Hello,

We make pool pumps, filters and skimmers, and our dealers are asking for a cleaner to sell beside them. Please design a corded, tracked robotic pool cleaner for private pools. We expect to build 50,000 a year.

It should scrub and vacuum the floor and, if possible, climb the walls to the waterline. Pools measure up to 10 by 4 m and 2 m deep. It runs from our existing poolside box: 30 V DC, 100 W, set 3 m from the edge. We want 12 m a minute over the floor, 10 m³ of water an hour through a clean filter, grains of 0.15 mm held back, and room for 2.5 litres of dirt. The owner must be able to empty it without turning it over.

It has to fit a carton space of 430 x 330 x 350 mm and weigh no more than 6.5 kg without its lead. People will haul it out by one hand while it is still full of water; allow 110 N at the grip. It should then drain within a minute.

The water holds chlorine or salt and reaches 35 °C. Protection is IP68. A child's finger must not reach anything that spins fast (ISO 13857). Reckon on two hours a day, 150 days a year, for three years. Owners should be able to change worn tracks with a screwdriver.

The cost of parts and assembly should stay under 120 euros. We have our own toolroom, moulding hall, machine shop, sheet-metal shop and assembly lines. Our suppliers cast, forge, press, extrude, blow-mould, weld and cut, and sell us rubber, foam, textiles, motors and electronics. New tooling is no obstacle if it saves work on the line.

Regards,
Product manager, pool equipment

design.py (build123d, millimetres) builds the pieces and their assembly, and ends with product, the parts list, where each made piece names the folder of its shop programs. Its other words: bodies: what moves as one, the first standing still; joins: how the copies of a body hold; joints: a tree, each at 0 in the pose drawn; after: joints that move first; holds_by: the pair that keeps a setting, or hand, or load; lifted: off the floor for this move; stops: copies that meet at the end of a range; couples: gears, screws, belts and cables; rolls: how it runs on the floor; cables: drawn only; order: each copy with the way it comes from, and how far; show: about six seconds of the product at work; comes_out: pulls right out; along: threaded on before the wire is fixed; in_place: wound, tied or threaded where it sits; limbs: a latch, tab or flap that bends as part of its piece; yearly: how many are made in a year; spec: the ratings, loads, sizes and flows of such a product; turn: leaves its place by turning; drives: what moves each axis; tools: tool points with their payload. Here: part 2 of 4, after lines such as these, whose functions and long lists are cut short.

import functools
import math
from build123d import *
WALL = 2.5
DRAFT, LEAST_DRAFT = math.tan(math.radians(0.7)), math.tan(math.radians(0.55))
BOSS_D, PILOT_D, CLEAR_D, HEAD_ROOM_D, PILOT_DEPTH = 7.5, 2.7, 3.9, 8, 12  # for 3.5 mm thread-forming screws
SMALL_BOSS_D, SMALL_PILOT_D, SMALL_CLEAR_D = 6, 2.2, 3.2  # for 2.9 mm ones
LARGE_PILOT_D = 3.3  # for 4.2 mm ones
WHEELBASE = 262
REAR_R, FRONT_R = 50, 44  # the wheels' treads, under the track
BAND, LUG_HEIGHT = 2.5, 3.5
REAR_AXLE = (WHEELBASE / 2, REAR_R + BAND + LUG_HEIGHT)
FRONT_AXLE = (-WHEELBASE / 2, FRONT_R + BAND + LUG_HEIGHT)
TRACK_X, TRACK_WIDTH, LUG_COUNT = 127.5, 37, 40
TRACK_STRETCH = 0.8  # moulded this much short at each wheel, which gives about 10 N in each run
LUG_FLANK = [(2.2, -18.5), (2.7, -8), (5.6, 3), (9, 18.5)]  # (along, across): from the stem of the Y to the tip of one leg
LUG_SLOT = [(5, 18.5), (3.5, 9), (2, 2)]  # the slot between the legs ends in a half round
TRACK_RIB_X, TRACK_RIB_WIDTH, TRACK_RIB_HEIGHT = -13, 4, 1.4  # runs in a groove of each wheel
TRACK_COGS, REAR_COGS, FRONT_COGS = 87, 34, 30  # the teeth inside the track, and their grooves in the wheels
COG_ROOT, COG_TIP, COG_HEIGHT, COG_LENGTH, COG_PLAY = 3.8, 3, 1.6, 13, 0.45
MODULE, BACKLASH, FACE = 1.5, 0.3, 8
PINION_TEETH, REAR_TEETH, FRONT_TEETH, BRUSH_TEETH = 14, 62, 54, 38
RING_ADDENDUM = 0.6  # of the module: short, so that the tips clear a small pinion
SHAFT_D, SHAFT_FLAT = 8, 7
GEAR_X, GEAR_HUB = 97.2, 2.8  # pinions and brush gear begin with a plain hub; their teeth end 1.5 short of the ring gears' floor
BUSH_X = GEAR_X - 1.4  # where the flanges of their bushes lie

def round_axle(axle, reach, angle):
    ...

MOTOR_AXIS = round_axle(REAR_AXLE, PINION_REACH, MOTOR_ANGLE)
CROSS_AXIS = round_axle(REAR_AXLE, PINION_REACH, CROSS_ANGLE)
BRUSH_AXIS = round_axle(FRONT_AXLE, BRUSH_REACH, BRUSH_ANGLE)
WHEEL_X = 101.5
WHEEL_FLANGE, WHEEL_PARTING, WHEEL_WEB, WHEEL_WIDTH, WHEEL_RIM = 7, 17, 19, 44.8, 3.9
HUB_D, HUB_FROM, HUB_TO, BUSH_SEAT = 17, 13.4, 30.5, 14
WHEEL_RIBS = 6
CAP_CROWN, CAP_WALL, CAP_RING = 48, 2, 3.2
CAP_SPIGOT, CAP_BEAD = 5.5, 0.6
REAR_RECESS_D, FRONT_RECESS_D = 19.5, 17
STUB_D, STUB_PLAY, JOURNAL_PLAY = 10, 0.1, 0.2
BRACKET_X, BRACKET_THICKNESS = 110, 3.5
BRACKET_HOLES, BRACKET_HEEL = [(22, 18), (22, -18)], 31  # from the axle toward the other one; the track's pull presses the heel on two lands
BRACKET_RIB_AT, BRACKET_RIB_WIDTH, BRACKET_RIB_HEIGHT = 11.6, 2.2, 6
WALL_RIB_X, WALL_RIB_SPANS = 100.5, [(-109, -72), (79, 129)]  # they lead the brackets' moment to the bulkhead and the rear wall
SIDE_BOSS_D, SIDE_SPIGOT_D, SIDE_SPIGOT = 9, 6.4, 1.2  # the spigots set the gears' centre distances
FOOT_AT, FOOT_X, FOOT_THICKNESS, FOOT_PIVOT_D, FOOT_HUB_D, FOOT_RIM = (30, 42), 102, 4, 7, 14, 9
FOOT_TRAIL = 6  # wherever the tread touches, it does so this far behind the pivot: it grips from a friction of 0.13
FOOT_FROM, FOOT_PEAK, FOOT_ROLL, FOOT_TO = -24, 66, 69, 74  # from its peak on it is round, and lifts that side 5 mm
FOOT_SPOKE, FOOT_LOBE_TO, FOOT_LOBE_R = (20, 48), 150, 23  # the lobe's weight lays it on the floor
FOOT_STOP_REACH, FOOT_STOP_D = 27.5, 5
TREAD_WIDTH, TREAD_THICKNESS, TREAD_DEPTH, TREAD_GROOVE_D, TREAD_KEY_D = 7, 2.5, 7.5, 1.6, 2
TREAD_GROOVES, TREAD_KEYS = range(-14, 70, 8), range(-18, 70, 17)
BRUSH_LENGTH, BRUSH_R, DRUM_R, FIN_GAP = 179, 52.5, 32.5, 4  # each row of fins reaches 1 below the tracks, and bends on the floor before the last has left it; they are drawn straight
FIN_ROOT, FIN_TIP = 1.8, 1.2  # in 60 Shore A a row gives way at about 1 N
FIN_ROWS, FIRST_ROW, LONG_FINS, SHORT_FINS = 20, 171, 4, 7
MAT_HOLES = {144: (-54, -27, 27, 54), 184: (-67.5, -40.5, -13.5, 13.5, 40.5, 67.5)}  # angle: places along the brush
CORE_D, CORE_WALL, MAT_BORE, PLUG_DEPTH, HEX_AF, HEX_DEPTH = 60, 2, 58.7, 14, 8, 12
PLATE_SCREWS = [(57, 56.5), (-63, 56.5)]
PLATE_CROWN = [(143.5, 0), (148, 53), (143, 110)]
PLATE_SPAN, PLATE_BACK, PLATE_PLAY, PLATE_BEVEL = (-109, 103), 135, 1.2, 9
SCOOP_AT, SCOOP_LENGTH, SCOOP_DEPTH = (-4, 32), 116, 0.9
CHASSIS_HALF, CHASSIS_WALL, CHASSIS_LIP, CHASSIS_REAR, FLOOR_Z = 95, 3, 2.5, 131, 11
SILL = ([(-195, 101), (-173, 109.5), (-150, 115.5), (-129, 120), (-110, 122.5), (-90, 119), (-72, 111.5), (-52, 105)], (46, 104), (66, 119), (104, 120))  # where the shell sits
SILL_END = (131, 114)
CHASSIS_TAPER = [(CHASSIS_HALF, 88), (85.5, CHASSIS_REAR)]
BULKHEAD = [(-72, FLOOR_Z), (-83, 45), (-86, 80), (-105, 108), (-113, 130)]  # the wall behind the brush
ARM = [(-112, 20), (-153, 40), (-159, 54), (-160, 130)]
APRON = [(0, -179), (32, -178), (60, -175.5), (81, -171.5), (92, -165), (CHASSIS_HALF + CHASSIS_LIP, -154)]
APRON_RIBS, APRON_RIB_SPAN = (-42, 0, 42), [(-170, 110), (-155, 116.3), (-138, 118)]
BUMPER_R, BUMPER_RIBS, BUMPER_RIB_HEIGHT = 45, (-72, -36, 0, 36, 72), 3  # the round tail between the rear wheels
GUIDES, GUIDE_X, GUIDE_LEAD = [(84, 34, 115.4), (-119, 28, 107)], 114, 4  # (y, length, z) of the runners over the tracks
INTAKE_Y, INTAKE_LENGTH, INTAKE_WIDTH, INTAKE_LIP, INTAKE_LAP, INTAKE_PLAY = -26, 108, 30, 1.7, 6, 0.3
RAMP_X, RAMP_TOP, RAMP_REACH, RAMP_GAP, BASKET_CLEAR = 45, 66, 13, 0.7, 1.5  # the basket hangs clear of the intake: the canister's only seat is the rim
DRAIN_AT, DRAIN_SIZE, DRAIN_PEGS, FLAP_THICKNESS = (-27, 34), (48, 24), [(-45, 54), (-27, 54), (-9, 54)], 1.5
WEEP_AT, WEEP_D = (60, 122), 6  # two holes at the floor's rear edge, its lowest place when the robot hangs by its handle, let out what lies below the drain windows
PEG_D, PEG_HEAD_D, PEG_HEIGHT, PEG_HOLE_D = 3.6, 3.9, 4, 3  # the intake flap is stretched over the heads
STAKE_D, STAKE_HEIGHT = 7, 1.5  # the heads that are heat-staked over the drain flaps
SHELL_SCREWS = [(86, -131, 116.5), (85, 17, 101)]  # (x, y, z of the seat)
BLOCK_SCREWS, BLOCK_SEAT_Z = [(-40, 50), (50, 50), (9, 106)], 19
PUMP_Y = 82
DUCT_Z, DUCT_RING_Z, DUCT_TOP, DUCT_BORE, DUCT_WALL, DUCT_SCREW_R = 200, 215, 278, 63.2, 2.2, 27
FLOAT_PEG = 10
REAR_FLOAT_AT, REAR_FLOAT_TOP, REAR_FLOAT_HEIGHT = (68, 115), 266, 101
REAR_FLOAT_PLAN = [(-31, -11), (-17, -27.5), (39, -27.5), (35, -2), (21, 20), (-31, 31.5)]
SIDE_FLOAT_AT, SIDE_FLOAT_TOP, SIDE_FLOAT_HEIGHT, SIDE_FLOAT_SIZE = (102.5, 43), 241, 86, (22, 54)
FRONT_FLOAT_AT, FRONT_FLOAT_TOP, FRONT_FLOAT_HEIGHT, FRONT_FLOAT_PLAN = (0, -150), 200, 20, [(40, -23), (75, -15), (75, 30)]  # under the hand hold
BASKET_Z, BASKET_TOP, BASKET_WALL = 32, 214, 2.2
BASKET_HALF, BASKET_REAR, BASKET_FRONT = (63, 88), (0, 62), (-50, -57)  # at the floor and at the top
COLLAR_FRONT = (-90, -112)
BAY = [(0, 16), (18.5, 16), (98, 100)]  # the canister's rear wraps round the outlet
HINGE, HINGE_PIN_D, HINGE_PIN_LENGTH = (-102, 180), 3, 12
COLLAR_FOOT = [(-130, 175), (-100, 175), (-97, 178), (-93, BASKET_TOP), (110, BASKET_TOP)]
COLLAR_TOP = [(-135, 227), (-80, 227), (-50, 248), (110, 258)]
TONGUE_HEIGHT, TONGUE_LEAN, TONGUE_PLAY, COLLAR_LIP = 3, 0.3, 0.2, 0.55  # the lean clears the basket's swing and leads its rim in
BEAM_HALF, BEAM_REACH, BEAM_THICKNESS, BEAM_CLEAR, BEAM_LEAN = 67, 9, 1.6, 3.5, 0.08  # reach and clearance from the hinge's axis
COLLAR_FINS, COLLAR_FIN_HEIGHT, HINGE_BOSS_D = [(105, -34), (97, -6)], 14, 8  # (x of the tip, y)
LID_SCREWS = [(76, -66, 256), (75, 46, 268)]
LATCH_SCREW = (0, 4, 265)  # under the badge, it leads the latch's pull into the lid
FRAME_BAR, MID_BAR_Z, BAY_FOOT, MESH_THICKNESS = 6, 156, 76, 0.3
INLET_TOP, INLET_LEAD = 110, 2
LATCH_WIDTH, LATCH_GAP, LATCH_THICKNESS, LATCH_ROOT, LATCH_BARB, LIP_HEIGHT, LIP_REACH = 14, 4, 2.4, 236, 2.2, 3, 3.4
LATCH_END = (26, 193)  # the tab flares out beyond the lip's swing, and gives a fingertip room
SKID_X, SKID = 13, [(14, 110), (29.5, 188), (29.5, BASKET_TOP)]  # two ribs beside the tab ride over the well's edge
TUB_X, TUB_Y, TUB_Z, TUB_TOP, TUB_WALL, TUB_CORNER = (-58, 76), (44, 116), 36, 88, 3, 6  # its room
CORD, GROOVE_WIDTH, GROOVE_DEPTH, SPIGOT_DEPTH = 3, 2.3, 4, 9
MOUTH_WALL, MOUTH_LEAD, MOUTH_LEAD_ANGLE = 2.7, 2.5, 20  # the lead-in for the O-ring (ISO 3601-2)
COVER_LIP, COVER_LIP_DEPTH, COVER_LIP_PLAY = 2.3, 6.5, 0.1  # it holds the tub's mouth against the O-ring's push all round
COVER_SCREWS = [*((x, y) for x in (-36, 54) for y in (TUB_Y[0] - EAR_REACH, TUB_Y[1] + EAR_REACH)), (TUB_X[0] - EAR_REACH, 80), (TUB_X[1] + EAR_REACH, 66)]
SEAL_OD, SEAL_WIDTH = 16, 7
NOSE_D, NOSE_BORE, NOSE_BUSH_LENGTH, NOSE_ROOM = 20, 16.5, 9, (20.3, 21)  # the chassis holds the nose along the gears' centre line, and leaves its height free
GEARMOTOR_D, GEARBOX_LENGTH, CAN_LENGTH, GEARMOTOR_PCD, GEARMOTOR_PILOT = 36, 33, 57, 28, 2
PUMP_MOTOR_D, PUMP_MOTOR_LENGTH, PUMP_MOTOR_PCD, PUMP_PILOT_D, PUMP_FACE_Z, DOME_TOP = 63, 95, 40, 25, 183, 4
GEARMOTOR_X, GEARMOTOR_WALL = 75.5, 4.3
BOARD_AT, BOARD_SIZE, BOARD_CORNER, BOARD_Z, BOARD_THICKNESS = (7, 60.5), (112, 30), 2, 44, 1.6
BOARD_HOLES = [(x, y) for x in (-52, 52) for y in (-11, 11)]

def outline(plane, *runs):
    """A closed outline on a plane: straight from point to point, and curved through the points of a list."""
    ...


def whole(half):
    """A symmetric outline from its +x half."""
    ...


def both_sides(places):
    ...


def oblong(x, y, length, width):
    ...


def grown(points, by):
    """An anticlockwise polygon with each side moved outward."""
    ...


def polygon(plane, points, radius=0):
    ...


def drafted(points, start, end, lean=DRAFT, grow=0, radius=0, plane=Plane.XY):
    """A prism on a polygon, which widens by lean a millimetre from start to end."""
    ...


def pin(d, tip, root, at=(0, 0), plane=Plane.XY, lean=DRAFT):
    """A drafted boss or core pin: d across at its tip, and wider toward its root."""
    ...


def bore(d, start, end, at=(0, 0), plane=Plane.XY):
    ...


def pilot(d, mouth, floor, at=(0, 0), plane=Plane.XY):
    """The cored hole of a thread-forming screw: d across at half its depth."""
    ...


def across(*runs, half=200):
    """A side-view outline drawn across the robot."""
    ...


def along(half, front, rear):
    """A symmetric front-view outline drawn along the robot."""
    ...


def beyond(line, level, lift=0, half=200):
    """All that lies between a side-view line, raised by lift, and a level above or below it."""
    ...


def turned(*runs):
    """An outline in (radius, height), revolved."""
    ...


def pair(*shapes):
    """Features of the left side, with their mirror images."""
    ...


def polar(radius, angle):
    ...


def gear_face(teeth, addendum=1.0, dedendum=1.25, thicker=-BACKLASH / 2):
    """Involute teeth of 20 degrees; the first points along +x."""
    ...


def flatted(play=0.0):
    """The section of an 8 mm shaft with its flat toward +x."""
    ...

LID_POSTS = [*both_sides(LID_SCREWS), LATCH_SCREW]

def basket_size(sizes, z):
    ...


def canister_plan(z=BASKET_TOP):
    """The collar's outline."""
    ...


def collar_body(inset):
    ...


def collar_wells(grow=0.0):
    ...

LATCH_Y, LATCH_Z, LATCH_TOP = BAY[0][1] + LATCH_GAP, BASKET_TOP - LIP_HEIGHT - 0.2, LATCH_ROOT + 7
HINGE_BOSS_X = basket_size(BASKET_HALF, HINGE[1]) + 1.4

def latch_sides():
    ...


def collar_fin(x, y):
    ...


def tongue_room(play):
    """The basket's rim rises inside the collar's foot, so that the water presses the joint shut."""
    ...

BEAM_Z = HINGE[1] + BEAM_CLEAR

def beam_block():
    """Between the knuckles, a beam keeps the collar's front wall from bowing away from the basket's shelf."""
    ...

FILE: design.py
def make_collar():
    outer, top, (end_y, end_z) = LATCH_Y + LATCH_THICKNESS + 0.3, LATCH_TOP, LATCH_END
    hook = [(LATCH_Y + 0.35, top), (LATCH_Y, LATCH_Z), (LATCH_Y - LATCH_BARB, LATCH_Z), (LATCH_Y - LATCH_BARB, LATCH_Z - 0.8), LATCH_END,
            (end_y + LATCH_THICKNESS, end_z + 1), (outer + 0.4, LATCH_Z - 5), (outer, top)]
    foot = COLLAR_FOOT[0][1]
    front, face = basket_size(COLLAR_FRONT, foot), HINGE[0] - BEAM_CLEAR
    post_y, post_z = LATCH_SCREW[1:]
    with BuildPart() as collar:
        add(collar_body(0))
        add(beyond(COLLAR_FOOT, 270) & beyond(COLLAR_TOP, 160), mode=Mode.INTERSECT)
        add(collar_body(BASKET_WALL), mode=Mode.SUBTRACT)
        add([pin(HEAD_ROOM_D + 3.2, z, BASKET_TOP, (x, y)) for x, y, z in LID_POSTS])
        add(pair(*(drafted(oblong((x + BASKET_HALF[1] - 1) / 2, y, BASKET_HALF[1] - 1 - x, 1.4), z - 23, BASKET_TOP) for x, y, z in LID_SCREWS)))
        add(drafted(oblong(0, (post_y + BAY[0][1] - 1) / 2, 1.4, BAY[0][1] - 1 - post_y), post_z - 23, BASKET_TOP))
        add(beam_block() & collar_body(BASKET_WALL / 2))
        add(beam_block() & across((face, BEAM_Z), (0, BEAM_Z), (0, foot - 1), (face - 0.1, foot - 1)), mode=Mode.SUBTRACT)
        # the basket's latch hangs from a bridge that stands off the wall
        add(across(*hook) & latch_sides())
        add(drafted(oblong(0, LATCH_Y - 0.7, LATCH_WIDTH + 5, LATCH_GAP + 3.2), top, LATCH_ROOT) - drafted(oblong(0, LATCH_Y - 3.72, LATCH_WIDTH + 1, 8), LATCH_ROOT - 1, top + 1))
        add(pair(*(collar_fin(*at) for at in COLLAR_FINS), pin(HINGE_BOSS_D, HINGE_BOSS_X, HINGE_BOSS_X - 2.4, HINGE, Plane.YZ)))
        add(across((front + 1, foot), (front - 1, foot + 5), (front - 5, foot)), mode=Mode.SUBTRACT)  # the bevel along the front's lower edge
        add(tongue_room(TONGUE_PLAY), mode=Mode.SUBTRACT)
        add(collar_wells() + [bore(CLEAR_D, z - 4, z + 1, (x, y)) for x, y, z in LID_POSTS], mode=Mode.SUBTRACT)
        add(pair(bore(HINGE_PIN_D + 0.3, 75, 95, HINGE, Plane.YZ)), mode=Mode.SUBTRACT)
    return collar.part


SHELF_Z = HINGE[1] - BASKET_WALL / 2
KNUCKLE_X = basket_size(BASKET_HALF, COLLAR_FOOT[0][1]) - BASKET_WALL - 0.3


def basket_front(z):
    return basket_size(BASKET_FRONT, z)


@functools.cache
def basket_body(inset):
    def section(z):
        half, rear = basket_size(BASKET_HALF, z) - inset, basket_size(BASKET_REAR, z) - 1.05 * inset
        return polygon(Plane.XY.offset(z), whole([(half, -120), (half, rear)]))
    step = across((basket_front(20) + inset, 20), (basket_front(SHELF_Z + inset) + inset, SHELF_Z + inset), (-130, SHELF_Z + inset), (-130, 20))
    bay = drafted(whole(BAY[1:]), BASKET_TOP + 10, 20, grow=inset - 10 * DRAFT)
    return Solid.make_loft([section(BASKET_Z + inset), section(BASKET_TOP + 5 + inset)], ruled=True).cut(step, bay)


def basket_windows():
    """The openings that the mesh covers: of a side (y, z), of the front and of the rear (x, z; the +x half)."""
    low, high, bar = BASKET_Z + FRAME_BAR + 2, BASKET_TOP - FRAME_BAR, FRAME_BAR / 2
    front = lambda z: (basket_front(z) + FRAME_BAR, z)
    rear = lambda z: (basket_size(BASKET_REAR, z) - FRAME_BAR - 1, z)
    edge = lambda z: (basket_size(BASKET_HALF, z) - FRAME_BAR - 1, z)
    bay = lambda z: (canister_plan(z)[2][0] + FRAME_BAR + 2, z)
    shelf, nose = SHELF_Z + FRAME_BAR + 2, COLLAR_FOOT[3][0] + FRAME_BAR
    side = [[front(low), rear(low), rear(MID_BAR_Z - bar), front(MID_BAR_Z - bar)],
            [front(MID_BAR_Z + bar), rear(MID_BAR_Z + bar), rear(high), (nose, high), (nose, shelf), front(shelf)]]
    ahead = [[(bar, low), edge(low), edge(SHELF_Z - FRAME_BAR), (bar, SHELF_Z - FRAME_BAR)]]
    behind = [[(bar, low), edge(low), edge(BAY_FOOT - FRAME_BAR), (bar, BAY_FOOT - FRAME_BAR)], [bay(BAY_FOOT), edge(BAY_FOOT), edge(high), bay(high)]]
    return side, ahead, behind


def window_cores():
    """The windows drawn out from the basket's inside: to the left, to the front and to the rear."""
    side, ahead, behind = basket_windows()
    facing = lambda windows, start, end: pair(*(drafted(window, start, end, 0, plane=Plane.XZ) for window in windows))
    return [drafted(window, 55, 150, 0, plane=Plane.YZ) for window in side], facing(ahead, 46, 170), facing(behind, 6, -130)


INLET_LENGTH, INLET_WIDTH = (size + 2 * (INTAKE_LIP + INTAKE_PLAY) for size in (INTAKE_LENGTH, INTAKE_WIDTH))
INLET_MOUTH = (0, INTAKE_Y - 4, INLET_LENGTH - 7, INLET_WIDTH - 11)
INLET_PEGS = [(x, INTAKE_Y + INLET_WIDTH / 2 - 4) for x in (-40, 0, 40)]


def inlet(inset):
    """The chimney up which the water enters the basket; it slides over the lip of the chassis' intake."""
    return drafted(oblong(0, INTAKE_Y, INLET_LENGTH, INLET_WIDTH), BASKET_Z - 1 + inset, INLET_TOP - BASKET_WALL + inset, -DRAFT, grow=inset, radius=7)


def flap_peg():
    """A headed peg for the flap, which lies on z = 0; it is stripped from the mould."""
    r, neck = PEG_D / 2, FLAP_THICKNESS + 0.1
    return turned((0, -1), (r, -1), (r, neck), (PEG_HEAD_D / 2, neck + 0.3), (PEG_HEAD_D / 2, neck + 0.7), (r - 0.6, PEG_HEIGHT), (0, PEG_HEIGHT))


def make_basket():
    left, front, rear = window_cores()
    y, z = HINGE
    with BuildPart() as basket:
        add(basket_body(0))
        add(beyond([(y_foot + 0.3, z_foot) for y_foot, z_foot in COLLAR_FOOT], 260), mode=Mode.SUBTRACT)
        add(basket_body(BASKET_WALL), mode=Mode.SUBTRACT)
        add(pair(*left) + front + rear, mode=Mode.SUBTRACT)
        add(tongue_room(0) - collar_body(BASKET_WALL))
        add(across((y - 3, SHELF_Z), (y + 10, SHELF_Z), (y + 10, SHELF_Z + BASKET_WALL), (y - 3, SHELF_Z + BASKET_WALL), half=KNUCKLE_X))
        add(pair(bore(HINGE_PIN_D + 3.6, KNUCKLE_X - 11, KNUCKLE_X, HINGE, Plane.YZ)))
        add(pair(bore(HINGE_PIN_D - 0.1, KNUCKLE_X - 9.5, KNUCKLE_X, HINGE, Plane.YZ)), mode=Mode.SUBTRACT)
        add(drafted(oblong(0, BAY[0][1] + LIP_REACH / 2 - 0.5, LATCH_WIDTH + 2, LIP_REACH + 1), BASKET_TOP - LIP_HEIGHT, BASKET_TOP))  # the latch's lip
        add(pair(across(*SKID, (SKID[0][0] + 1, BASKET_TOP)) & drafted(oblong(SKID_X, 20, 1.2, 40), SKID[0][1], BASKET_TOP, LEAST_DRAFT)))
        add(inlet(BASKET_WALL))
        add([Pos(*at, INLET_TOP) * flap_peg() for at in INLET_PEGS])
        add([inlet(0), drafted(oblong(*INLET_MOUTH), INLET_TOP - 5, INLET_TOP + 1, radius=5)], mode=Mode.SUBTRACT)
        add(drafted(oblong(0, INTAKE_Y, INLET_LENGTH, INLET_WIDTH), BASKET_Z + INLET_LEAD + 0.5, BASKET_Z - 1, 1, -0.5, 7), mode=Mode.SUBTRACT)
        add(mesh_panels(), mode=Mode.SUBTRACT)  # the frame is moulded over them
    return basket.part


def mesh_panel(points, lean):
    """Polyester mesh of 100 microns, on an outline seen square to the robot, for a wall that leans so much."""
    with BuildPart() as panel:
        with BuildSketch():
            Polygon(*((u, (z - BASKET_Z) * math.hypot(1, lean)) for u, z in grown(points, FRAME_BAR / 2 - 0.5)), align=None)
        extrude(amount=MESH_THICKNESS)
    return panel.part


def lean_of(sizes):
    return (sizes[1] - sizes[0]) / (BASKET_TOP - BASKET_Z)


def on_wall(origin, x_dir, up):
    """A mesh panel in the inside of a basket wall."""
    return Plane(origin, x_dir=x_dir, z_dir=Vector(x_dir).cross(Vector(up))).location


SUNK = Pos(0, 0, -MESH_THICKNESS)
SIDE_MESH_AT = [on_wall((side * (BASKET_HALF[0] - BASKET_WALL), 0, BASKET_Z), (0, 1, 0), (side * lean_of(BASKET_HALF), 0, 1)) * shift for side, shift in ((1, Pos()), (-1, SUNK))]
FRONT_MESH_AT = on_wall((0, BASKET_FRONT[0] + BASKET_WALL, BASKET_Z), (1, 0, 0), (0, lean_of(BASKET_FRONT), 1))
REAR_MESH_AT = on_wall((0, BASKET_REAR[0] - 1.05 * BASKET_WALL, BASKET_Z), (1, 0, 0), (0, lean_of(BASKET_REAR), 1)) * SUNK


def mesh_panels():
    return [*(place * make_side_mesh() for place in SIDE_MESH_AT), FRONT_MESH_AT * make_front_mesh(), REAR_MESH_AT * make_rear_mesh()]


def make_side_mesh():
    lower, upper = basket_windows()[0]
    return mesh_panel(lower[:2] + upper[2:], lean_of(BASKET_HALF))


def make_front_mesh():
    return mesh_panel(whole(basket_windows()[1][0][1:3]), lean_of(BASKET_FRONT))


def make_rear_mesh():
    lower, wing = basket_windows()[2]
    return mesh_panel(whole([lower[1], wing[2], wing[3], wing[0], (wing[0][0] - 1, BAY_FOOT - FRAME_BAR)]), lean_of(BASKET_REAR))


def make_intake_flap():
    """Lifted by the flow."""
    with BuildPart() as flap:
        with BuildSketch():
            RectangleRounded(INLET_LENGTH + 1, INLET_WIDTH + 1, 4)
            with Locations([(x, y - INTAKE_Y) for x, y in INLET_PEGS]):
                Circle(PEG_HOLE_D / 2, mode=Mode.SUBTRACT)
        extrude(amount=FLAP_THICKNESS)
    return flap.part


def foam_block(plan, height, radius):
    """Closed-cell foam, high in the body, so that the robot lands on its tracks. It is the same either way up."""
    with BuildPart() as block:
        add(drafted(plan, 0, height / 2, -DRAFT, radius=radius))
        add(pin(FLOAT_PEG - 2, 0, height / 2, lean=LEAST_DRAFT), mode=Mode.SUBTRACT)
        mirror(about=Plane.XY)
    return block.part


def make_rear_float():
    return foam_block(REAR_FLOAT_PLAN, REAR_FLOAT_HEIGHT, 6)


def make_side_float():
    return foam_block(oblong(0, 0, *SIDE_FLOAT_SIZE), SIDE_FLOAT_HEIGHT, 5)


def make_front_float():
    return foam_block(whole(FRONT_FLOAT_PLAN), FRONT_FLOAT_HEIGHT, 6)


# ---------------------------------------------------------------- chassis

def chassis_plan():
    (x0, y0), (x1, y1) = CHASSIS_TAPER
    return whole([(x0, -200), (x0, y0), (2 * x1 - x0, 2 * y1 - y0)])


def chassis_room(inset):
    """The flooded room between the chassis' walls."""
    wall = [(y + inset * (1.2 if z > 70 else 1), z + inset * (z == FLOOR_Z)) for y, z in BULKHEAD]
    side = across(*reversed(wall), (CHASSIS_REAR - 1.6 - inset, FLOOR_Z + inset), (CHASSIS_REAR - inset, 130))
    return side & drafted(chassis_plan(), 5, 135, LEAST_DRAFT, grow=-0.6 - inset)


def niche(inset):
    """A channel in the side wall, up which a driver reaches the shell's rear screw."""
    x, y, z = SHELL_SCREWS[1]
    return drafted(oblong(x + 10, y, 29, 9), z - WALL + inset, 5 + inset * 3, grow=inset, radius=3)


def intake(inset):
    """The slot in the floor and its duct, which ends in a shoulder under the basket."""
    return drafted(oblong(0, INTAKE_Y, INTAKE_LENGTH, INTAKE_WIDTH), BASKET_Z + (INTAKE_LAP + 1 if inset < CHASSIS_WALL else -BASKET_CLEAR), FLOOR_Z - 1 + inset, grow=inset, radius=5)


def intake_lip():
    """Stands in the basket's chimney: it keeps the dirt in, and the canister from tipping when the robot is carried."""
    plan = oblong(0, INTAKE_Y, INTAKE_LENGTH, INTAKE_WIDTH)
    rows = [(BASKET_Z - BASKET_CLEAR - 1, INTAKE_LIP), (BASKET_Z + INTAKE_LAP - 1.5, INTAKE_LIP - 0.1), (BASKET_Z + INTAKE_LAP, INTAKE_LIP - 0.8)]
    return Solid.make_loft([polygon(Plane.XY.offset(z), grown(plan, by), 5 + by) for z, by in rows], ruled=True)


def ramps():
    """Six blades on the floor steer the basket's foot onto the intake's lip, from as far off as their reach."""
    knee, length = BASKET_Z + INTAKE_LAP, RAMP_REACH + 2
    slope = [(-RAMP_REACH, 2 * knee - RAMP_TOP), (RAMP_REACH, RAMP_TOP), (RAMP_REACH, RAMP_TOP + 1), (-RAMP_REACH, RAMP_TOP + 1)]
    blade = drafted(oblong(length / 2, 0, length, 1.8), RAMP_TOP, FLOOR_Z + 1, LEAST_DRAFT) - drafted(slope, -5, 5, 0, plane=Plane.XZ)
    half, front, rear = (basket_size(sizes, knee) for sizes in (BASKET_HALF, BASKET_FRONT, BASKET_REAR))
    places = [(half + RAMP_GAP, INTAKE_Y, 0), (RAMP_X, front - RAMP_GAP, 270), (RAMP_X, rear + RAMP_GAP, 90)]
    return pair(*(Pos(x, y) * Rot(0, 0, turn) * blade for x, y, turn in places))


def bracket_lands():
    """From each boss of an axle bracket a land runs out to the bracket's heel, and a lower rib along the wall."""
    ribs = []
    for (axle, way), (start, end) in zip(((FRONT_AXLE, 1), (REAR_AXLE, -1)), WALL_RIB_SPANS):
        for reach, dz in BRACKET_HOLES:
            root = CHASSIS_HALF - 1 if way > 0 else CHASSIS_TAPER[1][0]
            ribs.append(drafted(oblong(axle[0] + way * (reach + BRACKET_HEEL) / 2, axle[1] + dz, BRACKET_HEEL - reach, 2.2), BRACKET_X, root, plane=Plane.YZ))
            ribs.append(drafted(oblong((start + end) / 2, axle[1] + dz, end - start, 2.8), WALL_RIB_X, root, plane=Plane.YZ))
    return ribs


def runner(y, length, z):
    """The section of a guide over a track: its ends are turned up."""
    return [(y + way * (length / 2 - back), z + dz) for way, back, dz in ((-1, GUIDE_LEAD, -1.2), (1, GUIDE_LEAD, -1.2), (1, 0, 0.6), (1, 0, 1.6), (-1, 0, 1.6), (-1, 0, 0.6))]


def bracket_bosses():
    return [(axle[0] + way * dy, axle[1] + dz) for axle, way in ((FRONT_AXLE, 1), (REAR_AXLE, -1)) for dy, dz in BRACKET_HOLES]


def bumper():
    """The round, ribbed tail, and the ledges that run forward from its top along the tapered walls."""
    (y, z), r = REAR_AXLE, BUMPER_R
    ribs = [(x + dx, z + r + rise) for x in BUMPER_RIBS for dx, rise in ((-1.2, 0), (-0.8, BUMPER_RIB_HEIGHT), (0.8, BUMPER_RIB_HEIGHT), (1.2, 0))]
    section = outline(Plane.XZ.offset(-y), (-CHASSIS_HALF, z), (-CHASSIS_HALF, z + r), *ribs, (CHASSIS_HALF, z + r), (CHASSIS_HALF, z))
    ledge = [(80, z + r - 2.6), (CHASSIS_HALF, z + r - 2.4), (CHASSIS_HALF, z + r - 0.2), (80, z + r - 0.05)]
    return [Solid.revolve(Face(section), 180, Axis((0, y, z), (-1, 0, 0))), *pair(drafted(ledge, -y - 1, -CHASSIS_TAPER[0][1], 0, plane=Plane.XZ))]


def bumper_pocket(grow=0.0):
    """The tail is cored from both sides, up to a web in the middle."""
    behind_wall = [(CHASSIS_REAR - 1.3, 0), (200, 0), (200, 130), (CHASSIS_REAR + 0.5, 130)]
    return pin(2 * (BUMPER_R - 3.4 + grow), 1.3 - grow, CHASSIS_HALF + 1, REAR_AXLE, Plane.YZ, LEAST_DRAFT) & drafted(behind_wall, 0, 100, LEAST_DRAFT, grow, plane=Plane.YZ)


def drain_pegs(staked):
    """Moulded plain and long; once the flap is on, a hot punch forms their heads."""
    seat = CHASSIS_HALF + FLAP_THICKNESS
    tip = seat + STAKE_HEIGHT * (1 if staked else (STAKE_D / PEG_D) ** 2)
    return [bore(d, start, tip, at, Plane.YZ) for at in DRAIN_PEGS for d, start in [(PEG_D, CHASSIS_HALF - 1)] + [(STAKE_D, seat)] * staked]


def make_chassis(staked=True):
    sill = [*SILL, SILL_END, (150, SILL_END[1] - 4)]
    plan = whole([*APRON, *((x + CHASSIS_LIP, y) for x, y in CHASSIS_TAPER)])
    x, y, z = SHELL_SCREWS[0]
    with BuildPart() as chassis:
        add(across(*reversed(ARM), BULKHEAD[0], (CHASSIS_REAR + 1.3, FLOOR_Z), (CHASSIS_REAR - 0.2, 130), half=CHASSIS_HALF))
        add(drafted(chassis_plan(), 0, 140, 0), mode=Mode.INTERSECT)
        brush_bay = across(*BULKHEAD, (-200, 130), (-200, 5), (BULKHEAD[0][0] + 2, 5))
        add(brush_bay & along([(CHASSIS_HALF - 2.4, 0), (CHASSIS_HALF - 3.7, 135)], -210, 0), mode=Mode.SUBTRACT)
        add(drafted(plan, 95, 130, 0) & beyond(sill, 140, -CHASSIS_WALL))  # apron and lip
        add(pair(pin(BOSS_D + 6, z - WALL, 126, (x, y))))
        add(beyond(sill, 150), mode=Mode.SUBTRACT)
        add(bumper())
        # what the side slides form
        add(pair(bumper_pocket()), mode=Mode.SUBTRACT)
        root = lambda y: CHASSIS_HALF - 1 if y < CHASSIS_TAPER[0][1] - 20 else CHASSIS_TAPER[1][0]
        add(pair(*(pin(SIDE_BOSS_D, BRACKET_X, root(at[0]), at, Plane.YZ) for at in bracket_bosses() + PLATE_SCREWS)))
        add(pair(*(pin(SIDE_SPIGOT_D, BRACKET_X + SIDE_SPIGOT - 0.1, BRACKET_X - 1, at, Plane.YZ) for at in bracket_bosses())))
        add(pair(*bracket_lands()))
        foot_pegs = [(FOOT_PIVOT_D + 3, -0.2, FOOT_AT), (FOOT_PIVOT_D, FOOT_THICKNESS + 0.2, FOOT_AT), (FOOT_STOP_D, FOOT_THICKNESS, FOOT_STOP)]
        add([pin(d, FOOT_X - FOOT_THICKNESS / 2 + height, CHASSIS_HALF - 1, at, Plane.YZ).mirror(Plane.YZ) for d, height, at in foot_pegs])
        add(pair(*drain_pegs(staked)))
        add(pair(*(drafted(runner(*guide), GUIDE_X, root(guide[0]), plane=Plane.YZ) for guide in GUIDES)))
        seats = [pin(d, BUSH_X, root(at[0]), at, Plane.YZ) for d, at in ((NOSE_D + 6, MOTOR_AXIS), (16, CROSS_AXIS), (16, BRUSH_AXIS))]
        add(seats[:1] + pair(*seats[1:]))
        add(chassis_room(CHASSIS_WALL), mode=Mode.SUBTRACT)
        add(side_holes(1) + side_holes(-1), mode=Mode.SUBTRACT)
        # what the two halves form
        add(pair(niche(WALL) & across((-50, 0), (50, 0), (50, 120), (-50, 120), half=CHASSIS_HALF - 1)))
        add([intake(CHASSIS_WALL), intake_lip(), *ramps()])
        add([pin(HEAD_ROOM_D + 6, BLOCK_SEAT_Z, FLOOR_Z + 1, at) for at in BLOCK_SCREWS])
        (y0, z0), middle, (y1, z1) = APRON_RIB_SPAN
        add([Pos(x_rib) * across(APRON_RIB_SPAN, (y1, z1 - 1), (y0, z0 - 1), half=1) for x_rib in APRON_RIBS])
        add(pair(niche(0)) + [intake(0)], mode=Mode.SUBTRACT)
        add(pair(pin(BOSS_D + 1.2, z, 130, (x, y))), mode=Mode.SUBTRACT)
        add([bore(CLEAR_D, z_seat - 4, z_seat + 1, (x_seat, y_seat)) for x_seat, y_seat, z_seat in both_sides(SHELL_SCREWS)], mode=Mode.SUBTRACT)
        add([pin(HEAD_ROOM_D + 1, BLOCK_SEAT_Z - WALL, FLOOR_Z - 1, at) for at in BLOCK_SCREWS], mode=Mode.SUBTRACT)
        add([bore(CLEAR_D, FLOOR_Z, BLOCK_SEAT_Z + 1, at) for at in BLOCK_SCREWS], mode=Mode.SUBTRACT)
        add(pair(bore(WEEP_D, FLOOR_Z, FLOOR_Z + CHASSIS_WALL, WEEP_AT)), mode=Mode.SUBTRACT)
    return chassis.part


def side_holes(side):
    """Bush seats, screw pilots and the drain window of a wall; the motor block's nose is on the left, the steering foot on the right."""
    inner, outer = CHASSIS_TAPER[1][0] - 4, BRACKET_X + 2
    seats = [bore(d, inner, outer, at, Plane.YZ) for d, at in [(10, CROSS_AXIS), (12, BRUSH_AXIS)]]
    if side > 0:
        seats.append(drafted(oblong(*MOTOR_AXIS, *NOSE_ROOM), inner, outer, 0, radius=NOSE_D / 2, plane=Plane.YZ))
    pilots = [pilot(PILOT_D - 0.05, outer, inner, at, Plane.YZ) for at in bracket_bosses() + PLATE_SCREWS + [FOOT_AT] * (side < 0)]
    holes = [*seats, *pilots, drafted(oblong(*DRAIN_AT, *DRAIN_SIZE), inner, outer, 0.03, radius=4, plane=Plane.YZ)]
    return holes if side > 0 else [hole.mirror(Plane.YZ) for hole in holes]


def make_drain_flap():
    """Sucked shut while the pump runs."""
    with BuildPart() as flap:
        with BuildSketch():
            with Locations((0, 5)):
                RectangleRounded(DRAIN_SIZE[0] + 10, DRAIN_SIZE[1] + 20, 4)
            with Locations([(y - DRAIN_AT[0], z - DRAIN_AT[1]) for y, z in DRAIN_PEGS]):
                Circle(PEG_D / 2 + 0.1, mode=Mode.SUBTRACT)
        extrude(amount=FLAP_THICKNESS)
    return flap.part


# ---------------------------------------------------------------- steering foot

def beside_foot(d, reach):
    """The angle between an edge of the foot's spoke and a peg that it touches, that far from its pivot."""
    return math.degrees(math.asin(d / 2 / reach))


FOOT_STOP = round_axle(FOOT_AT, FOOT_STOP_REACH, 270 + FOOT_SPOKE[0] - FOOT_ROLL - beside_foot(FOOT_STOP_D + 0.05, FOOT_STOP_REACH))
FOOT_BOSS = Vector(PLATE_SCREWS[0]) - Vector(FOOT_AT)  # a side plate's boss stops it when it rides over a step
FOOT_SWING = round(math.degrees(math.atan2(FOOT_BOSS.X, -FOOT_BOSS.Y)) - beside_foot(SIDE_BOSS_D + 0.25, FOOT_BOSS.length) - FOOT_SPOKE[1], 1)


def on_spiral(angle, depth):
    """A point that lies so deep under the foot's tread."""
    trail = math.radians(FOOT_TRAIL)
    return polar(FOOT_AT[1] / math.cos(trail) * math.exp(math.tan(trail) * (math.radians(min(angle, FOOT_PEAK)) - trail)) - depth, 270 + angle)


def foot_band(outer, inner):
    """The face between two depths under the tread."""
    rise, dwell = range(FOOT_FROM, FOOT_PEAK + 1, 6), range(FOOT_PEAK, FOOT_TO + 1, 4)
    return Face(outline(Plane.XY, *([on_spiral(angle, outer) for angle in run] for run in (rise, dwell)), *([on_spiral(angle, inner) for angle in reversed(run)] for run in (dwell, rise))))


def make_steering_foot():
    """Trails while the robot runs ahead. In reverse the floor rolls it up to its stop; it lifts the right track, and the left one turns the robot round it."""
    with BuildPart() as foot:
        with BuildSketch():
            add(foot_band(TREAD_THICKNESS, FOOT_RIM))
            Polygon((0, 0), *(on_spiral(angle, FOOT_RIM - 2) for angle in FOOT_SPOKE), align=None)
            with BuildLine():
                lobe = CenterArc((0, 0), FOOT_LOBE_R, 270 + FOOT_SPOKE[1] - 1, FOOT_LOBE_TO - FOOT_SPOKE[1] + 1)
                Polyline(lobe @ 1, (0, 0), lobe @ 0)
            make_face()
            Circle(FOOT_HUB_D / 2)
            Circle(FOOT_PIVOT_D / 2 + 0.25, mode=Mode.SUBTRACT)
            with Locations([on_spiral(angle, (TREAD_THICKNESS + FOOT_RIM) / 2) for angle in TREAD_KEYS]):
                Circle(TREAD_KEY_D / 2, mode=Mode.SUBTRACT)
        extrude(amount=FOOT_THICKNESS / 2, both=True)
    return foot.part

def make_foot_cap():
    """The soft tread, moulded over the foot's rim and through its holes; the grooves cut the slime on the floor."""
    with BuildPart() as cap:
        with BuildSketch():
            add(foot_band(0, TREAD_DEPTH))
            with Locations([on_spiral(angle, 0) for angle in TREAD_GROOVES]):
                Circle(TREAD_GROOVE_D / 2, mode=Mode.SUBTRACT)
        extrude(amount=TREAD_WIDTH / 2, both=True)
        add(make_steering_foot(), mode=Mode.SUBTRACT)
    return cap.part


# ---------------------------------------------------------------- tracks and wheels

TRACK_BASE = WHEELBASE - 2 * TRACK_STRETCH
TRACK_REAR, TRACK_FRONT = (TRACK_BASE / 2, REAR_AXLE[1]), (-TRACK_BASE / 2, FRONT_AXLE[1])  # the centres of its bends, as moulded
TRACK_SLOPE = 2 * math.degrees(math.atan((REAR_R - FRONT_R) / TRACK_BASE))  # of the upper run; the lower one is level


def track_loop(offset, width):
    """All within a line that lies offset outside the wheels' treads."""
    rear, front = ([(axle[0] + dy, axle[1] + dz) for dy, dz in (polar(r + offset, angle) for angle in angles)]
                   for axle, r, angles in ((TRACK_REAR, REAR_R, (-90, 0, 90 + TRACK_SLOPE)), (TRACK_FRONT, FRONT_R, (90 + TRACK_SLOPE, 180, 270))))
    with BuildPart() as loop:
        with BuildSketch(Plane.YZ):
            with BuildLine():
                ThreePointArc(*rear)
                Line(rear[-1], front[0])
                ThreePointArc(*front)
                Line(front[-1], rear[0])
            make_face()
        extrude(amount=width / 2, both=True)
    return loop.part


def round_track(offset, count):
    """Evenly spaced places on a line round the wheels, as (point, way along, way out); the first lies on the line through both axles."""
    rear, front, first, top = (TRACK_REAR, REAR_R + offset), (TRACK_FRONT, FRONT_R + offset), TRACK_SLOPE / 2, 90 + TRACK_SLOPE
    bends = [(*rear, first, top, TRACK_BASE), (*front, top, 270, TRACK_BASE), (*rear, 270, 360 + first, 0)]  # (axle, radius, from, to, the straight run after it)
    length = sum(r * math.radians(end - start) + run for _, r, start, end, run in bends)
    for k in range(count):
        left = k * length / count
        for axle, r, start, end, run in bends:
            arc = r * math.radians(end - start)
            if left <= arc + run:
                break
            left -= arc + run
        angle = start + math.degrees(min(left, arc) / r)
        out, way = Vector(0, *polar(1, angle)), Vector(0, *polar(1, angle + 90))
        yield Vector(0, *axle) + out * r + way * max(left - arc, 0), way, out


def cog_section(grow=0.0):
    """A tooth of the track, as (out from the tread, along it)."""
    tip, root = COG_TIP / 2 + grow, COG_ROOT / 2 + grow
    return [(-COG_HEIGHT - grow / 2, -tip), (0.5, -root), (0.5, root), (-COG_HEIGHT - grow / 2, tip)]


def make_track():
    """At its free length, so that its bends are drawn into the wheels."""
    flip = lambda points: [(-u, w) for u, w in reversed(points)]
    radius, centre = LUG_SLOT[-1]
    slot_end = [(radius * u, centre + radius * w) for u, w in (polar(1, -angle) for angle in range(0, 181, 45))]
    shape = Face(outline(Plane.XY.offset(-2), LUG_FLANK, LUG_SLOT, slot_end, flip(LUG_SLOT), flip(LUG_FLANK)))
    lug, cog = Solid.extrude(shape, (0, 0, LUG_HEIGHT + 3)), drafted(cog_section(), -COG_LENGTH / 2, COG_LENGTH / 2, 0)
    lugs = [Plane(point, x_dir=way * (-1) ** k, z_dir=out) * lug for k, (point, way, out) in enumerate(round_track(BAND, LUG_COUNT))]
    cogs = [Plane(point - out * BAND / 2, x_dir=out, z_dir=(1, 0, 0)) * cog for point, _, out in round_track(BAND / 2, TRACK_COGS)]
    with BuildPart() as track:
        add(track_loop(BAND, TRACK_WIDTH))
        add(lugs)
        add(track_loop(BAND + LUG_HEIGHT, TRACK_WIDTH + 2), mode=Mode.INTERSECT)
        add(track_loop(0, TRACK_WIDTH + 2) - Pos(TRACK_RIB_X) * (track_loop(1, TRACK_RIB_WIDTH) - track_loop(-TRACK_RIB_HEIGHT, TRACK_WIDTH)), mode=Mode.SUBTRACT)
        add(cogs)
    return track.part


def snap_bead(r):
    """The bead on a cap's spigot and its groove in the wheel, from the catching flank down the lead-in."""
    foot = WHEEL_WIDTH - CAP_SPIGOT
    return [(r, foot + 2.6), (r + CAP_BEAD, foot + 2), (r + CAP_BEAD, foot + 1.4), (r, foot + 0.3)]


def wheel(r, teeth, cogs):
    """A toothed pulley with a ring gear in its inner side."""
    groove, half, depth = TRACK_X + TRACK_RIB_X - WHEEL_X, TRACK_RIB_WIDTH / 2 + 0.3, TRACK_RIB_HEIGHT + 0.2
    tips, rim, hub, web_top = MODULE * (teeth / 2 - RING_ADDENDUM), r - WHEEL_RIM, HUB_D / 2, WHEEL_WEB + WALL
    with BuildPart() as part:
        add(turned((tips - 0.2, 0), (r + BAND - 0.5, 0), (r + BAND, 0.5), (r + BAND, WHEEL_FLANGE - 0.3), (r, WHEEL_FLANGE),
                   (r, groove - half - 0.2), (r - depth, groove - half), (r - depth, groove + half), (r, groove + half + 0.2),
                   (r, WHEEL_PARTING), (r - 0.35, WHEEL_WIDTH - 0.5), (r - 0.8, WHEEL_WIDTH), (rim + 0.4, WHEEL_WIDTH), (rim, WHEEL_WIDTH - 0.4), *snap_bead(rim), (rim - 0.3, web_top),
                   (hub + 0.2, web_top), (hub, HUB_TO), (6.1, HUB_TO), (6, HUB_FROM + BUSH_SEAT), (6, HUB_FROM + 0.5), (6.5, HUB_FROM), (hub + 0.5, HUB_FROM), (hub + 1, WHEEL_WEB),
                   (tips - 0.4, WHEEL_WEB), (tips - 0.2, FACE)))
        extrude(gear_face(teeth, 1.25, RING_ADDENDUM, BACKLASH / 2), FACE, dir=(0, 0, 1), mode=Mode.SUBTRACT)
        with PolarLocations(r, cogs):
            add(drafted(cog_section(COG_PLAY), TRACK_X - WHEEL_X - COG_LENGTH / 2 - 0.5, WHEEL_WIDTH + 1, LEAST_DRAFT), mode=Mode.SUBTRACT)
        with PolarLocations(0, WHEEL_RIBS):
            add(drafted(oblong((hub + rim) / 2, 0, rim - hub + 1, 1.5), HUB_TO - 1, web_top - 1))
        with PolarLocations(0.6 * r, WHEEL_RIBS, 180 / WHEEL_RIBS):
            add(bore(12, WHEEL_WEB - 1, web_top + 1), mode=Mode.SUBTRACT)  # drain holes
    return part.part


def make_rear_wheel():
    return wheel(REAR_R, REAR_TEETH, REAR_COGS)


def make_front_wheel():
    return wheel(FRONT_R, FRONT_TEETH, FRONT_COGS)


def cap_face(r, recess_d, drop=0.0):
    """The dish of a wheel cap, from its raised ring in over the swelling round the recess."""
    well, top = recess_d / 2, CAP_CROWN - drop
    return [(r - CAP_RING - 1.5 * drop, top - 1 - 0.2 * drop), (0.8 * r, top - 2.2), (0.62 * r, top - 2.5), (well + 10, top - 1.2), (well + 5, top - 0.5), (well + 1 + 0.8 * drop, top - 2.4 + 0.5 * drop)]


def wheel_cap(r, recess_d):
    """The glossy face, which is also the wheel's outer flange."""
    well, spigot, foot = recess_d / 2, r - WHEEL_RIM - 0.03, WHEEL_WIDTH - CAP_SPIGOT
    ring = [(r + 1.2, WHEEL_WIDTH + 1.2), (r + 0.1, CAP_CROWN - 0.6), (r - 1.5, CAP_CROWN - 0.2), (r - CAP_RING, CAP_CROWN - 1)]
    with BuildPart() as cap:
        add(turned((r + 1.2, WHEEL_WIDTH), ring, cap_face(r, recess_d), (well, CAP_CROWN - 4.5), (well - 0.2, HUB_TO + CAP_WALL),
                   (STUB_D / 2 + 0.3, HUB_TO + CAP_WALL), (STUB_D / 2 + 0.3, HUB_TO), (well + 1.7, HUB_TO), (well + 1.9, CAP_CROWN - 5), cap_face(r, recess_d, CAP_WALL)[::-1],
                   (spigot - 1.8, WHEEL_WIDTH - 1.2), (spigot - 1.5, foot), (spigot - 0.2, foot), *snap_bead(spigot)[::-1], (spigot, WHEEL_WIDTH)))
    return cap.part


def make_rear_wheel_cap():
    return wheel_cap(REAR_R, REAR_RECESS_D)


def make_front_wheel_cap():
    return wheel_cap(FRONT_R, FRONT_RECESS_D)


STUB_END = WHEEL_X + HUB_TO + CAP_WALL + 0.3 - BRACKET_X


def make_axle_bracket():
    """Reaches past the gears inside a wheel and carries its stub axle."""
    x, y = BRACKET_HOLES[0]
    half = [(-13, 9), (x - 4, y + 5.5), (BRACKET_HEEL, y + 5.5)]
    corners = [(u, -w) for u, w in half] + half[::-1]
    r = (STUB_D - STUB_PLAY) / 2
    with BuildPart() as bracket:
        add(drafted(corners, BRACKET_THICKNESS, 0, radius=4))
        add([drafted(oblong(BRACKET_HEEL / 2 - 2, side * BRACKET_RIB_AT, BRACKET_HEEL + 2, BRACKET_RIB_WIDTH), BRACKET_THICKNESS + BRACKET_RIB_HEIGHT, 1, radius=1) for side in (1, -1)])
        add(turned((0, 1), (8, 1), (8, BRACKET_THICKNESS + 0.2), (r, BRACKET_THICKNESS + 0.2), (r, STUB_END - 0.6), (r - 0.6, STUB_END), (0, STUB_END)))
        add(pilot(LARGE_PILOT_D, STUB_END, STUB_END - 16.5), mode=Mode.SUBTRACT)
        add(pin(4, STUB_END - 18.5, 0), mode=Mode.SUBTRACT)
        add([pin(SIDE_SPIGOT_D + 0.1, SIDE_SPIGOT, 0, at, lean=0.1) for at in BRACKET_HOLES], mode=Mode.SUBTRACT)
        with Locations(BRACKET_HOLES):
            Hole(CLEAR_D / 2)
    return bracket.part


def plate_body(inset):
    """The crowned cover between the wheels, on the left side."""
    front, rear = PLATE_SPAN
    top = lambda y: FRONT_AXLE[1] + FRONT_R + (y - FRONT_AXLE[0]) * math.tan(math.radians(TRACK_SLOPE)) - PLATE_PLAY
    foot, outside = BAND + LUG_HEIGHT + PLATE_PLAY, PLATE_BACK + 19
    crown = outline(Plane.XZ.offset(150), [(x - inset, z) for x, z in PLATE_CROWN], (100, PLATE_CROWN[-1][1]), (100, 0))
    with BuildPart() as body:
        add(drafted([(front, foot), (rear, foot), (rear, top(rear)), (front, top(front))], PLATE_BACK - inset, outside, -2 * DRAFT, -inset, plane=Plane.YZ))
        add(Solid.extrude(Face(crown), (0, 300, 0)), mode=Mode.INTERSECT)
        for axle, r in ((REAR_AXLE, REAR_R), (FRONT_AXLE, FRONT_R)):
            edge = r + 2.6 + inset
            arch = turned((0, PLATE_BACK - 11), (edge, PLATE_BACK - 11), (edge + 0.4, PLATE_BACK + 7.5 - 0.6 * inset), (edge + 0.4 + 2 * PLATE_BEVEL, outside - 0.6 * inset), (0, outside))
            add(Pos(0, *axle) * Plane.YZ.location * arch, mode=Mode.SUBTRACT)
    return body.part


def plate_wells(grow=0.0):
    return [pin(HEAD_ROOM_D - 0.8 + 2 * grow, BRACKET_X + WALL - grow, PLATE_BACK + 19, at, Plane.YZ) for at in PLATE_SCREWS]


def make_left_side_plate():
    half = SCOOP_LENGTH / 2
    barrel = turned((0, -half - 10), [(11.6, -half - 10), (13, 0), (11.6, half + 10)], (0, half + 10))
    with BuildPart() as plate:
        add(plate_body(0))
        add(plate_body(WALL), mode=Mode.SUBTRACT)
        add([pin(HEAD_ROOM_D + 2.8, BRACKET_X, PLATE_CROWN[1][0] - 1.5, at, Plane.YZ) for at in PLATE_SCREWS])
        add(plate_wells() + [bore(CLEAR_D, BRACKET_X - 1, BRACKET_X + 4, at, Plane.YZ) for at in PLATE_SCREWS], mode=Mode.SUBTRACT)
        add(Pos(PLATE_CROWN[1][0] - 0.7 - SCOOP_DEPTH + 13, *SCOOP_AT) * Rot(90, 0, 0) * barrel, mode=Mode.SUBTRACT)
    return plate.part


def make_right_side_plate():
    return mirror(make_left_side_plate(), Plane.YZ)


# ---------------------------------------------------------------- brush

def make_brush_mat():
    with BuildPart() as mat:
        Cylinder(DRUM_R, BRUSH_LENGTH)
        fins = []
        for row in range(FIN_ROWS):
            count = SHORT_FINS if row % 2 else LONG_FINS
            pitch = (BRUSH_LENGTH + FIN_GAP) / count
            section = Face(outline(Plane.XY, (DRUM_R - 1, -FIN_ROOT / 2), (BRUSH_R, -FIN_TIP / 2), (BRUSH_R, FIN_TIP / 2), (DRUM_R - 1, FIN_ROOT / 2)))
            fin = Solid.extrude(section, (0, 0, pitch - FIN_GAP))
            fins += [Rot(0, 0, FIRST_ROW + row * 360 / FIN_ROWS) * Pos(0, 0, k * pitch - BRUSH_LENGTH / 2) * fin for k in range(count)]
        add(fins)
        Cylinder(MAT_BORE / 2, BRUSH_LENGTH, mode=Mode.SUBTRACT)  # stretched over the core
        add([Rot(0, 0, angle) * bore(3.6, CORE_D / 2 - 2, DRUM_R + 1, (0, z), Plane.YZ) for angle, places in MAT_HOLES.items() for z in places], mode=Mode.SUBTRACT)
    return mat.part


def make_brush_core():
    with BuildPart() as core:
        with BuildSketch():
            Circle(CORE_D / 2)
            Circle(CORE_D / 2 - CORE_WALL, mode=Mode.SUBTRACT)
        extrude(amount=BRUSH_LENGTH / 2 - WALL, both=True)
    return core.part


def make_brush_plug():
    """Closes an end of the core."""
    spigot = CORE_D / 2 - CORE_WALL - 0.05
    with BuildPart() as plug:
        add(turned((0, 0), (CORE_D / 2 - 0.3, 0), (CORE_D / 2 - 0.3, -WALL), (spigot, -WALL), (spigot - 0.12, 0.6 - PLUG_DEPTH), (spigot - 0.6, -PLUG_DEPTH), (spigot - 1.9, -PLUG_DEPTH),
                   (spigot - 2.1, -WALL), (7.2, -WALL), (7, -PLUG_DEPTH), (0, -PLUG_DEPTH)))
        add(drafted([polar((HEX_AF + 0.1) / math.sqrt(3), 60 * k) for k in range(6)], -PLUG_DEPTH - 1, 0, LEAST_DRAFT), mode=Mode.SUBTRACT)
        with PolarLocations(17, 3):
            Hole(4)  # the core floods and drains
    return plug.part


def brush_journal():
    """Runs in the bush of a chassis arm, and ends in a hexagon."""
    shoulder = BRUSH_LENGTH / 2 + 0.2 - GEAR_X
    with BuildPart() as journal:
        add(bore(STUB_D - JOURNAL_PLAY, shoulder, 1))
        add(drafted([polar((HEX_AF - 0.05) / math.sqrt(3), 60 * k) for k in range(6)], shoulder - HEX_DEPTH, shoulder, LEAST_DRAFT))
    return journal.part


def journal_core(grow=0.0):
    return pin(3.2 + 2 * grow, BRUSH_LENGTH / 2 - GEAR_X - HEX_DEPTH + 2.5 - grow, BRACKET_X - GEAR_X + 1)


BRUSH_GEAR_ROOT_D = MODULE * (BRUSH_TEETH - 2.5)


def brush_gear_dish(grow=0.0):
    return pin(BRUSH_GEAR_ROOT_D - 2 * (WALL - grow), WALL - grow, GEAR_HUB + FACE)


def make_brush_gear():
    """Runs in the ring gear of the left front wheel."""
    with BuildPart() as gear:
        add(pin(BRUSH_GEAR_ROOT_D - 0.4, 0, GEAR_HUB))
        extrude(Pos(0, 0, GEAR_HUB) * gear_face(BRUSH_TEETH), FACE, dir=(0, 0, 1))
        add(brush_gear_dish(), mode=Mode.SUBTRACT)
        add(pin(STUB_D - 0.5, BRACKET_X - GEAR_X - 0.3, 1))
        add(brush_journal())
        add(journal_core(), mode=Mode.SUBTRACT)
    return gear.part


def make_brush_spindle():
    """Carries the brush's right end, which isn't driven."""
    with BuildPart() as spindle:
        add(bore(16, 0, WALL))
        add(pin(STUB_D - 0.5, BRACKET_X - GEAR_X - 0.3, 1))
        add(brush_journal())
        add(journal_core(), mode=Mode.SUBTRACT)
    return spindle.part


# ---------------------------------------------------------------- pinions and cross shaft

def make_pinion():
    """Driven by the flat of its shaft, and screwed to the shaft's end."""
    with BuildPart() as pinion:
        add(pin(SHAFT_D + 7, 0, GEAR_HUB))
        extrude(Pos(0, 0, GEAR_HUB) * gear_face(PINION_TEETH), FACE, dir=(0, 0, 1))
        extrude(flatted(0.04), FACE, dir=(0, 0, 1), mode=Mode.SUBTRACT)
        Hole(2.15)
    return pinion.part


SHAFT_END = GEAR_X + FACE
TAP_DRILL_DEPTH, TAP_DEPTH, SHAFT_CHAMFER = 13, 10, 0.5
BAR_D = 25.4 * 5 / 16  # bright bar, which runs in 8 mm bushes


def make_cross_shaft():
    """Ties the rear wheels together; each end has a flat and a tapped hole for a pinion."""
    with BuildPart() as shaft:
        add(bore(BAR_D, 0, SHAFT_END))
        chamfer(shaft.edges().filter_by(GeomType.CIRCLE).sort_by(Axis.Z)[-1], SHAFT_CHAMFER)
        with Locations((SHAFT_FLAT, 0, SHAFT_END)):
            Box(SHAFT_D, SHAFT_D, 2 * FACE, mode=Mode.SUBTRACT)
        add(bore(4, SHAFT_END - TAP_DEPTH, SHAFT_END), mode=Mode.SUBTRACT)
        add(bore(3.3, SHAFT_END - TAP_DRILL_DEPTH, SHAFT_END), mode=Mode.SUBTRACT)
        mirror(about=Plane.XY)
    return shaft.part


# ---------------------------------------------------------------- motor block and pump

TUB_PLAN = oblong(sum(TUB_X) / 2, sum(TUB_Y) / 2, TUB_X[1] - TUB_X[0], TUB_Y[1] - TUB_Y[0])
SPIGOT_GROW = 0.3
GROOVE_GROW = SPIGOT_GROW + GROOVE_WIDTH
MOUTH_GROW = GROOVE_GROW + MOUTH_WALL
MOUTH_Z, TUB_PARTING = TUB_TOP + MOUTH_LEAD, TUB_TOP - GROOVE_DEPTH - TUB_WALL / 2  # the cover is screwed down on the mouth's edge
GEARMOTOR_SCREWS = [round_axle(MOTOR_AXIS, GEARMOTOR_PCD / 2, angle) for angle in range(45, 360, 90)]
PUMP_SCREWS = [round_axle((0, PUMP_Y), PUMP_MOTOR_PCD / 2, angle) for angle in range(45, 360, 90)]
DUCT_LEGS = (90, 210, 330)
DUCT_SCREWS = [round_axle((0, PUMP_Y), DUCT_SCREW_R, angle) for angle in DUCT_LEGS]
BOARD_SCREWS = [(BOARD_AT[0] + x, BOARD_AT[1] + y) for x, y in BOARD_HOLES]
DOME_Z = PUMP_FACE_Z + DOME_TOP
DRIVE_SEAL_X = GEARMOTOR_X + GEARMOTOR_PILOT


def tub_prism(start, end, grow, lean=DRAFT):
    return drafted(TUB_PLAN, start, end, lean, grow, TUB_CORNER)


def block_ears(start, end, grow=0.0):
    """A lug for each of the cover's screws, reaching in to the wall."""
    ears = []
    for x, y in COVER_SCREWS:
        dx, dy = ((place < low) - (place > high) for place, (low, high) in ((x, TUB_X), (y, TUB_Y)))
        ears.append(drafted(oblong(x + dx, y + dy, BOSS_D + 2 * abs(dx), BOSS_D + 2 * abs(dy)), start, end, grow=grow, radius=3))
    return ears


def tub_side_holes():
    """One bore takes the gearbox's pilot, the seal and the bush, so that they lie in line."""
    inner, mouth, step = GEARMOTOR_X, DRIVE_SEAL_X + SEAL_WIDTH + 0.3, (NOSE_BORE - SEAL_OD) / 2
    nose = turned((0, inner), (SEAL_OD / 2, inner), (SEAL_OD / 2, mouth), (NOSE_BORE / 2, mouth + 4 * step), (NOSE_BORE / 2, BUSH_X + 1), (0, BUSH_X + 1))
    return [Pos(0, *MOTOR_AXIS) * Plane.YZ.location * nose, *(bore(3.3, inner, mouth, at, Plane.YZ) for at in GEARMOTOR_SCREWS)]


def make_motor_tub():
    lead = math.tan(math.radians(MOUTH_LEAD_ANGLE))
    with BuildPart() as tub:
        add(tub_prism(TUB_Z - TUB_WALL, TUB_TOP - 1, TUB_WALL))
        add([tub_prism(MOUTH_Z, TUB_TOP - GROOVE_DEPTH - TUB_WALL, MOUTH_GROW), *block_ears(MOUTH_Z, TUB_PARTING), *block_ears(MOUTH_Z - PILOT_DEPTH - 2, TUB_PARTING)])
        add([tub_prism(TUB_Z, MOUTH_Z, 0), tub_prism(TUB_TOP - GROOVE_DEPTH, MOUTH_Z, GROOVE_GROW), tub_prism(TUB_TOP - 1, MOUTH_Z + 1, GROOVE_GROW - lead, lead)], mode=Mode.SUBTRACT)
        # the gearmotor is drawn against two flat ribs, from a flat pad round the nose
        for y_rib, z_top in GEARMOTOR_SCREWS[:2]:
            rib = [(y_rib - 3, TUB_Z - 1), (y_rib + 3, TUB_Z - 1), (y_rib + 2.6, z_top + 2.6), (y_rib - 2.6, z_top + 2.6)]
            add(drafted(rib, GEARMOTOR_X, TUB_X[1] + 1.5, 0, plane=Plane.YZ))
        add([bore(GEARMOTOR_D, TUB_X[1] + 1, GEARMOTOR_X + GEARMOTOR_WALL, MOTOR_AXIS, Plane.YZ), pin(NOSE_D, BUSH_X, TUB_X[1] + 1, MOTOR_AXIS, Plane.YZ, LEAST_DRAFT)])
        chamfer(tub.faces().sort_by(Axis.X)[-1].edges(), 0.6)
        add(tub_side_holes(), mode=Mode.SUBTRACT)
        add([pin(BOSS_D + 1, BLOCK_SEAT_Z, TUB_Z - 1, at) for at in BLOCK_SCREWS] + [pin(SMALL_BOSS_D, BOARD_Z, TUB_Z - 1, at) for at in BOARD_SCREWS])
        add([pilot(PILOT_D, BLOCK_SEAT_Z, TUB_Z - TUB_WALL, at) for at in BLOCK_SCREWS] + [pilot(SMALL_PILOT_D, BOARD_Z, TUB_Z - 0.5, at) for at in BOARD_SCREWS], mode=Mode.SUBTRACT)
        add([pilot(PILOT_D, MOUTH_Z, MOUTH_Z - PILOT_DEPTH, at) for at in COVER_SCREWS], mode=Mode.SUBTRACT)
    return tub.part


def make_nose_bush():
    """Carries the drive shaft beside its pinion, and keeps the grit from the seal; the ring-shaped pocket is packed with grease."""
    inner, outer, end = SHAFT_D / 2 + 0.07, NOSE_BORE / 2 + 0.045, 1 - NOSE_BUSH_LENGTH
    with BuildPart() as part:
        add(turned((inner, end + 0.4), (inner + 0.4, end), (inner + 1.4, end), (inner + 1.5, -1.5), (outer - 1.5, -1.5), (outer - 1.4, end), (outer - 0.4, end), (outer, end + 0.7),
                   (outer, 0), (NOSE_D / 2 - 0.6, 0), (NOSE_D / 2 - 0.6, 1), (inner + 0.3, 1), (inner, 0.7)))
    return part.part


def dome(grow):
    """The pump motor's room under the cover."""
    return pin(PUMP_MOTOR_D + 1 + 2 * grow, PUMP_FACE_Z + grow * DOME_TOP / TUB_WALL, TUB_TOP + grow / 2 if grow else TUB_TOP - SPIGOT_DEPTH, (0, PUMP_Y), lean=LEAST_DRAFT)


def cover_channel():
    """The room for the tub's mouth, between the shoulder over the O-ring and the outer lip, which has a lead-in."""
    foot, lip = MOUTH_Z - COVER_LIP_DEPTH, MOUTH_GROW + COVER_LIP_PLAY
    room = tub_prism(MOUTH_Z, foot - 1, lip).fuse(tub_prism(foot + 2, foot - 1, lip - 0.2, 0.5), *block_ears(MOUTH_Z, foot - 1, 0.3))
    return room - tub_prism(TUB_TOP, MOUTH_Z + 1, GROOVE_GROW - 0.15)
